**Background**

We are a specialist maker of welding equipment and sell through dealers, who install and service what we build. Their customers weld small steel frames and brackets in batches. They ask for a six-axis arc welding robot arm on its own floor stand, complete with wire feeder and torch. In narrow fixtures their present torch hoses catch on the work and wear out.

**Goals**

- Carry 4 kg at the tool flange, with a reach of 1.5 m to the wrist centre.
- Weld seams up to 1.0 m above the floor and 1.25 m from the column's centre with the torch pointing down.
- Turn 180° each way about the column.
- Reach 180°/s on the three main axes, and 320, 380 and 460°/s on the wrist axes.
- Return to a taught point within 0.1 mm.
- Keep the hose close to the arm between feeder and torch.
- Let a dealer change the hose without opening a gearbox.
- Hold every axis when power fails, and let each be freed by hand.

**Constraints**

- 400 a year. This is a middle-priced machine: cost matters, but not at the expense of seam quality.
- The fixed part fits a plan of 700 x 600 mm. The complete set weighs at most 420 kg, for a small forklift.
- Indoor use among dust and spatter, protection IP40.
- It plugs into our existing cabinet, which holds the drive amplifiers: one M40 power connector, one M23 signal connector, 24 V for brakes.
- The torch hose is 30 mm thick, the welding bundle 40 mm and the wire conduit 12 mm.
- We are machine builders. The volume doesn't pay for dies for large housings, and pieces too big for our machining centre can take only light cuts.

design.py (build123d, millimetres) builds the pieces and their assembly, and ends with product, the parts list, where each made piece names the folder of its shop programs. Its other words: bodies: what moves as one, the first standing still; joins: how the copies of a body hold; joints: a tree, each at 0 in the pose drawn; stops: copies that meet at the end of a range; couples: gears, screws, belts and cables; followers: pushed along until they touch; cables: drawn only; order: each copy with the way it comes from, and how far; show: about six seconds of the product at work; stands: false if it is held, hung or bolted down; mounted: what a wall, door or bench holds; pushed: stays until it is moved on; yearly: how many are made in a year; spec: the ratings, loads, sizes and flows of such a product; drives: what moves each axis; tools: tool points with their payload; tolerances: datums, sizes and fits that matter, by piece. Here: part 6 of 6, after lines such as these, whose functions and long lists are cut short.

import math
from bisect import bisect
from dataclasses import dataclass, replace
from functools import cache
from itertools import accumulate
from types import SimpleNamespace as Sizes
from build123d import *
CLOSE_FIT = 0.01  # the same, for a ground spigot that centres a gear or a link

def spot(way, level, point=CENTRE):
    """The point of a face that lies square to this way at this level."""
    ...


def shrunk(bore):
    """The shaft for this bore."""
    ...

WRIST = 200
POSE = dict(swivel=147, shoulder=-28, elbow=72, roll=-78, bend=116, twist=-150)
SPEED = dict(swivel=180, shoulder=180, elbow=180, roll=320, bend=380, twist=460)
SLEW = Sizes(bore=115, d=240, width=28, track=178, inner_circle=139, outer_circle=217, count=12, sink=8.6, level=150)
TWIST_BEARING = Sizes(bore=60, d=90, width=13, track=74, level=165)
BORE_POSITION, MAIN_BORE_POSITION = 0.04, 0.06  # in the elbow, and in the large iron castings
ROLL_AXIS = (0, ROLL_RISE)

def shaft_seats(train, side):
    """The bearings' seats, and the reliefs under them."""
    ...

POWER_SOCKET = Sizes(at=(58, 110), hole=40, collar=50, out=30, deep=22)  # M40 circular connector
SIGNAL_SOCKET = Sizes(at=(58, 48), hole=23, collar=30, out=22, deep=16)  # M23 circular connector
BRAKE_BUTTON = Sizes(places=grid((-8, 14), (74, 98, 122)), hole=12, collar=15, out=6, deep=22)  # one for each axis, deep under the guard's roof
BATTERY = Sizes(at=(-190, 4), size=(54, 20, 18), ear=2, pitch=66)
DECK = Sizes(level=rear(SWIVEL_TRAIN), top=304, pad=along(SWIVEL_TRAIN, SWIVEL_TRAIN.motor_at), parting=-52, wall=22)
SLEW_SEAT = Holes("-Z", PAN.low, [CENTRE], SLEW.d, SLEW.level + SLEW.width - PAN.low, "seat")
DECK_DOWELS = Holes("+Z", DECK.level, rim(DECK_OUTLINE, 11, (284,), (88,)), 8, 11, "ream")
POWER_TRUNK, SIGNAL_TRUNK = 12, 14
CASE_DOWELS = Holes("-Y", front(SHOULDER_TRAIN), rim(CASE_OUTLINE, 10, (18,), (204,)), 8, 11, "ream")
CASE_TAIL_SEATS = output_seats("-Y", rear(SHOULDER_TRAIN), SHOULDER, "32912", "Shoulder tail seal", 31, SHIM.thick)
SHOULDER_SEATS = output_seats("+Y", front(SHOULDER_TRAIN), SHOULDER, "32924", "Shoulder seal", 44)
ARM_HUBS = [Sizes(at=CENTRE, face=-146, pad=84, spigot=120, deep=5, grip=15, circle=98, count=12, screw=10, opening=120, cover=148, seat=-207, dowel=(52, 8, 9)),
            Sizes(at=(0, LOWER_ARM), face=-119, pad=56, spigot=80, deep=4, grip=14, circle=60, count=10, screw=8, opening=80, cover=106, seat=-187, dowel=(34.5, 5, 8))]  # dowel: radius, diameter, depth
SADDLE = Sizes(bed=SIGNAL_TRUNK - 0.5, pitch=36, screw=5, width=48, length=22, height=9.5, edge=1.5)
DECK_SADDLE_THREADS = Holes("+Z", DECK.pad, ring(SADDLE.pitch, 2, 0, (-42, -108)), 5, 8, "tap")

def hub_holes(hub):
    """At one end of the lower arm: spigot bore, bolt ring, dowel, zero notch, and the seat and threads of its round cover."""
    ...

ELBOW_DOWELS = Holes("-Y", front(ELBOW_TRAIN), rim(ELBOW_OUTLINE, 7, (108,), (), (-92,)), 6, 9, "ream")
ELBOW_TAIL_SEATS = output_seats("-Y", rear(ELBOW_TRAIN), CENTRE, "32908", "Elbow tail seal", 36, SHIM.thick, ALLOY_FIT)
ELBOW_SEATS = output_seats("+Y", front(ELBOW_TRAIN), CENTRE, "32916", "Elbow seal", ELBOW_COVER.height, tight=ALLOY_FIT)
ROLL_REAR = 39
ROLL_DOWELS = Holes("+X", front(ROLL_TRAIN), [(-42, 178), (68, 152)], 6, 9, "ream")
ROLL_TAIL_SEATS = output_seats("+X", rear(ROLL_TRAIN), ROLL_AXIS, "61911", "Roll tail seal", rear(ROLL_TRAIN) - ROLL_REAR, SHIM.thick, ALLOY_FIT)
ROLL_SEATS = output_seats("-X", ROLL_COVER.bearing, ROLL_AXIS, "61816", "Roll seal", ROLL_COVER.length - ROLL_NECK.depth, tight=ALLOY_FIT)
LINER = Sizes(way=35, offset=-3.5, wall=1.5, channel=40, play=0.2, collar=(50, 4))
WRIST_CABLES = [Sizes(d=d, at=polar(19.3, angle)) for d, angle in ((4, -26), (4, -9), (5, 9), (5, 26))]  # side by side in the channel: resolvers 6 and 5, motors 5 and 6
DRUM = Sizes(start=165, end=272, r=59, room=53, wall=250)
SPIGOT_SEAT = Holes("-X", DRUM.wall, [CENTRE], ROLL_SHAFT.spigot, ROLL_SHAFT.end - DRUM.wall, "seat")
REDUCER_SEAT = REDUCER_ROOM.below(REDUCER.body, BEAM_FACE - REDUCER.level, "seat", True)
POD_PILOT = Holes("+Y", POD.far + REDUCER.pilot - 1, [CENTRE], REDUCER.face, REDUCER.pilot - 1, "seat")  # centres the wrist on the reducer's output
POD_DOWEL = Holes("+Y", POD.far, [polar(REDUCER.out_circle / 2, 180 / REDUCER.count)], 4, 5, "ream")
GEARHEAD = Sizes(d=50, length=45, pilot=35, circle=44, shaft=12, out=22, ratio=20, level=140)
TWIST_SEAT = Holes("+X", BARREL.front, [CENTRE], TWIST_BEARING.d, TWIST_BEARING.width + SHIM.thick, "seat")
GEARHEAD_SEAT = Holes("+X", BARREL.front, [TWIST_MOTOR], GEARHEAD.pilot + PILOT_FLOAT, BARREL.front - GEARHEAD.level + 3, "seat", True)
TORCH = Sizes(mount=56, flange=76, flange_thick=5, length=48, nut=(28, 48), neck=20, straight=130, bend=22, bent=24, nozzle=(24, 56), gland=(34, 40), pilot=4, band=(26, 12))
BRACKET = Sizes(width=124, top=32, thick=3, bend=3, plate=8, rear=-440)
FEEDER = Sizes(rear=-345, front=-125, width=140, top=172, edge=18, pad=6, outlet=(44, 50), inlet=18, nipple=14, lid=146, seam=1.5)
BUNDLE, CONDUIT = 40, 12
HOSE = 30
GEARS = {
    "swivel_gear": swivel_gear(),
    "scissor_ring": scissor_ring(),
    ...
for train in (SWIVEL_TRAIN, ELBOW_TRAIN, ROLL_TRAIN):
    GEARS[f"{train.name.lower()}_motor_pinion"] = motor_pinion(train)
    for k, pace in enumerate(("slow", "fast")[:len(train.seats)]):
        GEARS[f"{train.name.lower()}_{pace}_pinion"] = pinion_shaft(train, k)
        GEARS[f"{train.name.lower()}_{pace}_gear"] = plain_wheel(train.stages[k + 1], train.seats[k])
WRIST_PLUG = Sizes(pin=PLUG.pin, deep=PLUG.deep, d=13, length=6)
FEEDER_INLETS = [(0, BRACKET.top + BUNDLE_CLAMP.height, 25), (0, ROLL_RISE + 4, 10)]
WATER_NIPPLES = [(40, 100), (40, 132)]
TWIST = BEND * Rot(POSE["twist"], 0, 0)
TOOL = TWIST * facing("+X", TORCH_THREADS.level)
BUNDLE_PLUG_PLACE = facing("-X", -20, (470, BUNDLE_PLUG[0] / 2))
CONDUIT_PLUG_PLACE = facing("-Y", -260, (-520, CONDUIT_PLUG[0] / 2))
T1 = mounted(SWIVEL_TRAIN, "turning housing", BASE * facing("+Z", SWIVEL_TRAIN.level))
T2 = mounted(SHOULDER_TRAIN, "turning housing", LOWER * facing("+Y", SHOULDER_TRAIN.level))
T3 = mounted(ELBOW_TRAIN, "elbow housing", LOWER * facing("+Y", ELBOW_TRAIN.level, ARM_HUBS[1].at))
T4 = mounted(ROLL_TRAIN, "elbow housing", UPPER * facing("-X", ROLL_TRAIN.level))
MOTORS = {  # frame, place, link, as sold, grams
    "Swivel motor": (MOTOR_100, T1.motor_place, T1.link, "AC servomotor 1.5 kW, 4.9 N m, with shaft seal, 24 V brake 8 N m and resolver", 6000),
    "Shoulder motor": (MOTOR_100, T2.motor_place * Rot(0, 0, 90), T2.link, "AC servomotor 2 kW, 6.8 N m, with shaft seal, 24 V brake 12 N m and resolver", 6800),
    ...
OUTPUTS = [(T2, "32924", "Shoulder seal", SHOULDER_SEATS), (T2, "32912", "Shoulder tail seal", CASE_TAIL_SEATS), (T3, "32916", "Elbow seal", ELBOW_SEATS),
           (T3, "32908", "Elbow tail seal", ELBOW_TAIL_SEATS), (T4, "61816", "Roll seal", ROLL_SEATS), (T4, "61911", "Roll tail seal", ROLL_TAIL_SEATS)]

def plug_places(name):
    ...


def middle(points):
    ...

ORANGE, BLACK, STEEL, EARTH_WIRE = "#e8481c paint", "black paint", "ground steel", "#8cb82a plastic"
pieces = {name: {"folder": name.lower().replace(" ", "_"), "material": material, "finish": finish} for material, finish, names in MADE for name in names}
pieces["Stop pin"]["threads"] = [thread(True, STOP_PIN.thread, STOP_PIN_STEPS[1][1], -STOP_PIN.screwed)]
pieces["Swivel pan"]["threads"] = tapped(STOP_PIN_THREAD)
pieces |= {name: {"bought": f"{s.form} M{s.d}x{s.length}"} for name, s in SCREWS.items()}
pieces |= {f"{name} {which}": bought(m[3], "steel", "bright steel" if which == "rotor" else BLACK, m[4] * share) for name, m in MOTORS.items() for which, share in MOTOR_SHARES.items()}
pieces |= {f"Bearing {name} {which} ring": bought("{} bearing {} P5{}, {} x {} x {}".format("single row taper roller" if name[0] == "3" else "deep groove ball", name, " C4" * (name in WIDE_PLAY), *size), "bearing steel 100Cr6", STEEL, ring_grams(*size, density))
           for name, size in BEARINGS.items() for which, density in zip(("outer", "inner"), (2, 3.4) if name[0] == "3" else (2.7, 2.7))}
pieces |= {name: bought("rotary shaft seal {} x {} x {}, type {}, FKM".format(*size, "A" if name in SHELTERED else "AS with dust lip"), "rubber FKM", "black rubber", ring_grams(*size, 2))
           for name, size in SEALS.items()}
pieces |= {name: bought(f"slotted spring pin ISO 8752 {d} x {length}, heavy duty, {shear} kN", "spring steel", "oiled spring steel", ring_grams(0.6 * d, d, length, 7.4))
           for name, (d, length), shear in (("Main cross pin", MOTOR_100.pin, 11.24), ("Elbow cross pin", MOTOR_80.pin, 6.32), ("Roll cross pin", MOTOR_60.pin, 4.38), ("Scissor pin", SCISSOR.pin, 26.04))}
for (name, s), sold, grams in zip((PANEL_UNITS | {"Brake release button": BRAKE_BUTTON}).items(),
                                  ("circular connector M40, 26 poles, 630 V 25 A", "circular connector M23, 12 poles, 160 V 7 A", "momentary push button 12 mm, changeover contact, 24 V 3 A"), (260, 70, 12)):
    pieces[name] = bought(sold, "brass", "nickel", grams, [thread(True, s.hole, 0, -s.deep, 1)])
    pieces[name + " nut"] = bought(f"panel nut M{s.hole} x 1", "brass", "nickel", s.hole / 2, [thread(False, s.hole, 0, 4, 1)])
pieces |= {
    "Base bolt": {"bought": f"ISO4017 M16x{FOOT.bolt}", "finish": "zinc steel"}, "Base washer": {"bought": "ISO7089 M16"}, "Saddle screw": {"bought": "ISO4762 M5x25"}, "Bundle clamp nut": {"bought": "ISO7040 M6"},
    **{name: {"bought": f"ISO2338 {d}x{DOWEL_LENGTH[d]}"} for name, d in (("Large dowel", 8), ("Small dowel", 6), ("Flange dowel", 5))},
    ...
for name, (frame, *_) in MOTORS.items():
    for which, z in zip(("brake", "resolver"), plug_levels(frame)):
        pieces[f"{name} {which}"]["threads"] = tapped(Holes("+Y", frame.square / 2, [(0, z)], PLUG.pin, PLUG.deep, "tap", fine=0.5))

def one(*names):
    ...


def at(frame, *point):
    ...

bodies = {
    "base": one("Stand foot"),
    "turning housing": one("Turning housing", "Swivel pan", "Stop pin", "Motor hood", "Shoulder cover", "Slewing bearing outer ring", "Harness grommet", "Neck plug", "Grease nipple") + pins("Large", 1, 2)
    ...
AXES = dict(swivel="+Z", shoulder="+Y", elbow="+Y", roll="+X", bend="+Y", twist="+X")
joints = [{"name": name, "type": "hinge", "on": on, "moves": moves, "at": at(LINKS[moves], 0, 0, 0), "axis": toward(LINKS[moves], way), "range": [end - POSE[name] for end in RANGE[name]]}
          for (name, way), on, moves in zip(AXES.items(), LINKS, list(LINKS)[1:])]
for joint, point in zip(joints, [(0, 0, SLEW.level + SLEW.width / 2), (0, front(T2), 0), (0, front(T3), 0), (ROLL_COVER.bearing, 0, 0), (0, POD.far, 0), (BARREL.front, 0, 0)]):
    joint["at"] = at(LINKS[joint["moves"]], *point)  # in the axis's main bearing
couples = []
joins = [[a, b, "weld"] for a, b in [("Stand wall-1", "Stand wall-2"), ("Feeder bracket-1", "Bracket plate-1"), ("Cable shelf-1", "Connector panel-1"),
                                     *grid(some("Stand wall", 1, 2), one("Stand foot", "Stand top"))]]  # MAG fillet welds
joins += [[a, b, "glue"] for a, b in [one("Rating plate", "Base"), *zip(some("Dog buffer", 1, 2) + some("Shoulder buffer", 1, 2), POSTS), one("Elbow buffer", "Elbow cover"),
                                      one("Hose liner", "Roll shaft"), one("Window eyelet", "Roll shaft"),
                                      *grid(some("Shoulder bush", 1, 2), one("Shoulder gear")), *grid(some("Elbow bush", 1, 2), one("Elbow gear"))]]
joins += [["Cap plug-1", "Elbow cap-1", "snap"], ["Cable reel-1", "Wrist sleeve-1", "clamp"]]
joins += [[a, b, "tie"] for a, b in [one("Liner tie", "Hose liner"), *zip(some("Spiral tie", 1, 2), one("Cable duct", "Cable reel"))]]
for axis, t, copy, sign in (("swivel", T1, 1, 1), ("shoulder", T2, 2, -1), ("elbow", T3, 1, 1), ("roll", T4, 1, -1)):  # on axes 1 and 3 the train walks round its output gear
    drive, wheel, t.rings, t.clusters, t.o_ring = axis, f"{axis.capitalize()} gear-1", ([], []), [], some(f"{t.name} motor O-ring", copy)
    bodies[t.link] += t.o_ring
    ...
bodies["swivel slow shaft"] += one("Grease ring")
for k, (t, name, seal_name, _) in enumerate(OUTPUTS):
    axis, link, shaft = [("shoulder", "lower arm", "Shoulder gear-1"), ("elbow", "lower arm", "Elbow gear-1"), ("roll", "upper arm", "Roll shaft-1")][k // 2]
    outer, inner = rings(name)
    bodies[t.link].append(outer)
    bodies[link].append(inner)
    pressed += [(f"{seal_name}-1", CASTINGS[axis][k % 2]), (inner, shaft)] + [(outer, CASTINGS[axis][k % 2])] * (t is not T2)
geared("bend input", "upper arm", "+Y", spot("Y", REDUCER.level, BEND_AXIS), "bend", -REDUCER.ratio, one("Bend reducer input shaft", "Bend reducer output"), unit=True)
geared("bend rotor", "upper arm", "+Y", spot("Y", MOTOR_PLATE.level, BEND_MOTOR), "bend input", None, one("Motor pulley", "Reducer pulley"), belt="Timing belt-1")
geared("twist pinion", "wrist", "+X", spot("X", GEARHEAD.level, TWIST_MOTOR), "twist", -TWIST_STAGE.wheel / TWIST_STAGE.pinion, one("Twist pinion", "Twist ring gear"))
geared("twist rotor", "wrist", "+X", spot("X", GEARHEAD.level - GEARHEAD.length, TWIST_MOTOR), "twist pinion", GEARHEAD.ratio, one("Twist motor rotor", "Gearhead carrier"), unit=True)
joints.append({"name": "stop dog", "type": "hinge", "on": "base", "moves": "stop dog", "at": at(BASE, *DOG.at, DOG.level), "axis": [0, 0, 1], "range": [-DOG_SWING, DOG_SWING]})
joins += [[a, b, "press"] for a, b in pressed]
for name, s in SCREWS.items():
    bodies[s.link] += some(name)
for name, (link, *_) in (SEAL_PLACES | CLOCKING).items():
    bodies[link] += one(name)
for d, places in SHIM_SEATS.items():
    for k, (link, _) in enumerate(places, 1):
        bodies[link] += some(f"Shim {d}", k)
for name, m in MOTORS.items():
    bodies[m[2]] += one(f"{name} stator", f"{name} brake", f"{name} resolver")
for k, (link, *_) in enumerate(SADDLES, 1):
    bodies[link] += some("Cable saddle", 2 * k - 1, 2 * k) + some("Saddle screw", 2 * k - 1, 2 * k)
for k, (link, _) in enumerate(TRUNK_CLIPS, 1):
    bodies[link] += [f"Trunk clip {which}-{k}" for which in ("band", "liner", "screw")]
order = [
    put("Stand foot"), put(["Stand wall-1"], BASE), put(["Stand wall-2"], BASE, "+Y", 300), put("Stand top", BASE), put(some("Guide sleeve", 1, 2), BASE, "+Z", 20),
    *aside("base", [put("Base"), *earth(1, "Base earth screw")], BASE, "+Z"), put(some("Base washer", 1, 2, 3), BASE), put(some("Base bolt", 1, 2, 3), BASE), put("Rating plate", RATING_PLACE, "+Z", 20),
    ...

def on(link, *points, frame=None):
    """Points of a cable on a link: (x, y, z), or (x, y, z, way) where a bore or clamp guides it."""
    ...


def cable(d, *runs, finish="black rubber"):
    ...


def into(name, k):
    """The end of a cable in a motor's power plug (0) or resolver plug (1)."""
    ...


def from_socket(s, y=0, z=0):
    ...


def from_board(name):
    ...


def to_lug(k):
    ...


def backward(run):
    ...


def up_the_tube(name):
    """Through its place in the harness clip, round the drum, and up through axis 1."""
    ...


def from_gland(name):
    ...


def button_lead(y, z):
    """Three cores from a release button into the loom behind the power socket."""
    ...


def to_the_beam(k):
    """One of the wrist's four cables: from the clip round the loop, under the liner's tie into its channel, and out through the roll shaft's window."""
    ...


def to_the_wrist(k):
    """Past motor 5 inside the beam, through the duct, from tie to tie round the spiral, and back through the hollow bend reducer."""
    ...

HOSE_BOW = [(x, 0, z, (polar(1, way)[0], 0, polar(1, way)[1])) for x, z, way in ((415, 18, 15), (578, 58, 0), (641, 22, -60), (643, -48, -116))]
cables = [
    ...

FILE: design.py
    cable(SIGNAL_TRUNK, from_board("arm"), up_the_tube("signal trunk")[:-1], on(T1.link, (-3.5, -4.5, 276, "+Z"), (-6.5, -9.3, 297.5, (-0.22, -0.36, 0.9))),
          on(T1.link, (-26, -42, 322, (-0.5, -0.87, 0)), *((x, y + s * SADDLE.length / 2, DECK.pad + SADDLE.height, "-Y") for x, y in [middle(DECK_SADDLE_THREADS.points)] for s in (1, -1)), (-26, -200, 312), (72, -260, 376)),
          on("lower arm", (-38, -244, 44), (0, -231.5, 150, "+Z"), (0, -231.5, 182, "+Z"), (24, -230, 330), (46, -225, 428), (20, -221, 500), (0, -216.5, 570, "+Z"), (0, -216.5, 604, "+Z"),
             (44, -236, 684), (136, -226, 702), (160, -146, 638)),
          on("elbow housing", (135, -94.5, 44, "-Z"), (135, -94.5, 14, "-Z"), (152, -76, -52)), backward(from_gland("signal trunk"))),
    cable(4, from_socket(POWER_SOCKET, 12, -8), on("base", (-186, 82, 72), (-180, 96, 20), (-110, 84, 16), (-122, 74, 88)), to_lug(0), finish=EARTH_WIRE),
    cable(4, from_socket(POWER_SOCKET, -12, -8), on("base", (-195, 38, 88), (-211, 39, 62)), to_lug(1), finish=EARTH_WIRE),
    cable(7, from_socket(SIGNAL_SOCKET), on("base", (-166, 16, 96)), backward(from_board("cabinet"))),
    cable(3, on("base", (BATTERY.at[0], BATTERY.at[1] - BATTERY.size[1] / 2, 37, "-Y"), (-166, -84, 70)), backward(from_board("battery"))),
    *(cable(3, button_lead(*place)) for place in BRAKE_BUTTON.places),
    cable(7, from_gland("elbow power"), on("elbow housing", (101, 130, -74)), into("Elbow motor", 0)),
    cable(5, from_gland("elbow resolver"), into("Elbow motor", 1)),
    cable(6, from_gland("roll power"), on("elbow housing", (104, 130, -2), (10, 196, 26), (-28, 192, 44)), into("Roll motor", 0)),
    cable(5, from_gland("roll resolver"), on("elbow housing", (118, 138, -8), (4, 208, 26), (-48, 198, 44)), into("Roll motor", 1)),
    *(cable(WRIST_CABLES[k].d, to_the_beam(k), on("upper arm", (0, 0, WRIST_PLUG.length, "-Z"), frame=place)) for k, place in zip((2, 1), plug_places("Bend motor"))),
    cable(WRIST_CABLES[3].d, to_the_wrist(3), on("wrist", (-12, 56, 2), (-6, 36, -18), (14, 30, -25), (30, 48.5, -23, "+Y"))),
    cable(WRIST_CABLES[0].d, to_the_wrist(0), on("wrist", (-10, 68, -8), (5.5, 55, -23, "+X"))),
    cable(HOSE, on("elbow housing", (FEEDER.front + FEEDER.outlet[1], *ROLL_AXIS, "+X")), on("upper arm", (ROLL_REAR, LINER.offset, 0, "+X"), (DRUM.end, LINER.offset, 0, "+X"), *HOSE_BOW),
          on("wrist", (136, 0, 0, "+X")), on("flange", (0, 0, -TORCH.gland[1], "+Z"), frame=TOOL)),  # torch hose: current, gas and wire liner
    cable(BUNDLE, on("elbow housing", (FEEDER.rear - FEEDER.inlet, *FEEDER_INLETS[0][:2], "-X"), (BRACKET.rear + 6, *FEEDER_INLETS[0][:2], "-X")),
          on("base", (-464, 370, 1996), (-508, 480, 1830), (-560, 260, 1040), (-618, 100, 300), (-524, -10, 70), (-364, -60, 280), (-290, -80, 620), frame=Pos()),
          on(T1.link, (-110, -190, 360), (-26, -70, 478, "+Y"), (-26, 90, 520, "+Y"), (-26, 300, 400)), on("base", (170, 400, 300), frame=Pos()), on("base", (0, 0, 0, "+Z"), frame=BUNDLE_PLUG_PLACE)),  # welding bundle
    cable(CONDUIT, on("elbow housing", (FEEDER.rear - FEEDER.inlet, *FEEDER_INLETS[1][:2], "-X")), on("base", (-396, 236, 2018), (-506, 280, 1930), (-600, 260, 1650), (-690, 200, 1270), (-766, 110, 600), (-670, 50, 130), frame=Pos()),
          on("base", (0, 0, 0, "+Z"), frame=CONDUIT_PLUG_PLACE)),  # wire conduit
    cable(6, on("elbow housing", (FEEDER.front + FEEDER.nipple, *WATER_NIPPLES[0], "+X"), (-30, 44, 120), (16, 50, 168), (-8, 50, 188), (-56, 44, 152), (FEEDER.front + FEEDER.nipple, *WATER_NIPPLES[1], "-X")),
          finish="#3a86b8 plastic"),  # the torch is cooled by air, so the feeder's water nipples are bridged
]
TORQUES = dict(swivel=(540, 1400), shoulder=(780, 1800), elbow=(250, 600), roll=(55, 130), bend=(28, 80), twist=(14, 30))  # rated, peak
TIGHT_SEATS = [seats[0].d for t, *_, seats in OUTPUTS if t is not T2]


def located(*patterns, position=BORE_POSITION):
    """A close size and position for bores that set an axis or the centres of a gear train."""
    return {"general": "ISO 2768-mK", "features": [{"at": list(spot(h.way, (h.level + h.floor) / 2, p)), "d": h.d, "size": [-0.015, 0] if h.d in TIGHT_SEATS else "H7", "position": position}
                                                   for h in patterns if h.kind in ("seat", "ream") for p in h.points]}


def ground_fit(steps, d, limits):
    """The drawn size is the loosest."""
    k = [land[0] for land in steps[1:]].index(d) + 1
    return {"general": "ISO 2768-fH", "features": [{"at": [0, 0, steps[k][1] - 2], "d": d, "size": limits}]}


tolerances = {
    "Lower arm": located(*(hub_holes(hub).spigot for hub in ARM_HUBS), position=0.06),
    "Upper arm": located(SPIGOT_SEAT, REDUCER_SEAT, position=0.06),
    "Swivel pan": located(SLEW_SEAT, *shaft_seats(T1, "front"), DECK_DOWELS, position=MAIN_BORE_POSITION),
    "Turning housing": located(*shaft_seats(T1, "rear"), DECK_DOWELS.mating(), CASE_TAIL_SEATS[0], *shaft_seats(T2, "rear"), CASE_DOWELS, position=MAIN_BORE_POSITION),
    "Shoulder cover": located(SHOULDER_SEATS[0], *shaft_seats(T2, "front"), CASE_DOWELS.mating(), position=MAIN_BORE_POSITION),
    "Elbow housing": located(ELBOW_TAIL_SEATS[0], *shaft_seats(T3, "rear"), ELBOW_DOWELS, ROLL_TAIL_SEATS[0], *shaft_seats(T4, "rear"), ROLL_DOWELS),
    "Elbow cover": located(ELBOW_SEATS[0], *shaft_seats(T3, "front"), ELBOW_DOWELS.mating()),
    "Roll cover": located(ROLL_SEATS[0], *shaft_seats(T4, "front"), ROLL_DOWELS.mating()),
    "Wrist body": located(TWIST_SEAT, GEARHEAD_SEAT, POD_PILOT, POD_DOWEL, position=0.06),
    "Swivel gear": ground_fit(GEARS["swivel_gear"].outer, SLEW.bore - CLOSE_FIT, [0, 0.01]),
    "Twist ring gear": ground_fit(GEARS["twist_ring_gear"].inner, TWIST_BEARING.bore + CLOSE_FIT, [-0.008, 0]),
    "Twist pinion": ground_fit(GEARS["twist_pinion"].inner, GEARHEAD.shaft, [-0.008, 0]),
}
for t in (T1, T3, T4):
    tolerances[f"{t.name} motor pinion"] = ground_fit(GEARS[f"{t.name.lower()}_motor_pinion"].outer, shrunk(t.motor.socket[0]), [0, 0.008])
    for pace, d in zip(("slow", "fast"), t.seats):
        tolerances[f"{t.name} {pace} pinion"] = ground_fit(GEARS[f"{t.name.lower()}_{pace}_pinion"].outer, shrunk(d), [0, 0.008])
        tolerances[f"{t.name} {pace} gear"] = ground_fit(GEARS[f"{t.name.lower()}_{pace}_gear"].inner, d, [-0.008, 0])

product = {
    "name": "Six-axis arc welding robot arm",
    "yearly": 400,
    "pieces": pieces, "bodies": bodies, "joins": joins, "joints": joints, "couples": couples, "cables": cables, "order": order,
    "followers": [{"joint": "stop dog", "between": one("Stop dog", "Stop pin"), "pushed": True}],
    # The controller ends each axis's range and keeps the folded links apart; some 3 degrees further, axes 1 to 3 meet their buffers. Axes 4 to 6 have no stops.
    "stops": [{"joint": "stop dog", "at": end, "between": ["Stop dog-1", f"Dog buffer-{k}"]} for k, end in enumerate(joints[-1]["range"], 1)],
    "drives": [{"joint": axis, "by": one(f"{name} stator", f"{name} rotor"), "rated": TORQUES[axis][0], "peak": TORQUES[axis][1], "speed": SPEED[axis], "brake": True} for axis, name in zip(AXES, MOTORS)],
    "tools": [{"on": "Tool flange-1", "at": at(TWIST, WRIST, 0, 0), "payload_kg": 4}],
    "show": [{"move": {axis: angle - POSE[axis] for axis, angle in zip(AXES, angles)}, "seconds": seconds}
             for *angles, seconds in [(147, -10, 10, 0, 70, 0, 1.2), (25, 25, 5, 0, 60, 115, 1.5), (0, 18, 14, 0, 58, 90, 0.9), (-25, 25, 5, 0, 60, 65, 0.9), (-45, 0, 0, 90, -40, -120, 1.5)]],
    "tolerances": tolerances,
    "mounted": ["Stand foot-1"], "stands": False,
    "spec": {"grams": 250000 + 117000 + 11000, "watts": 600, "ip": 40},
}
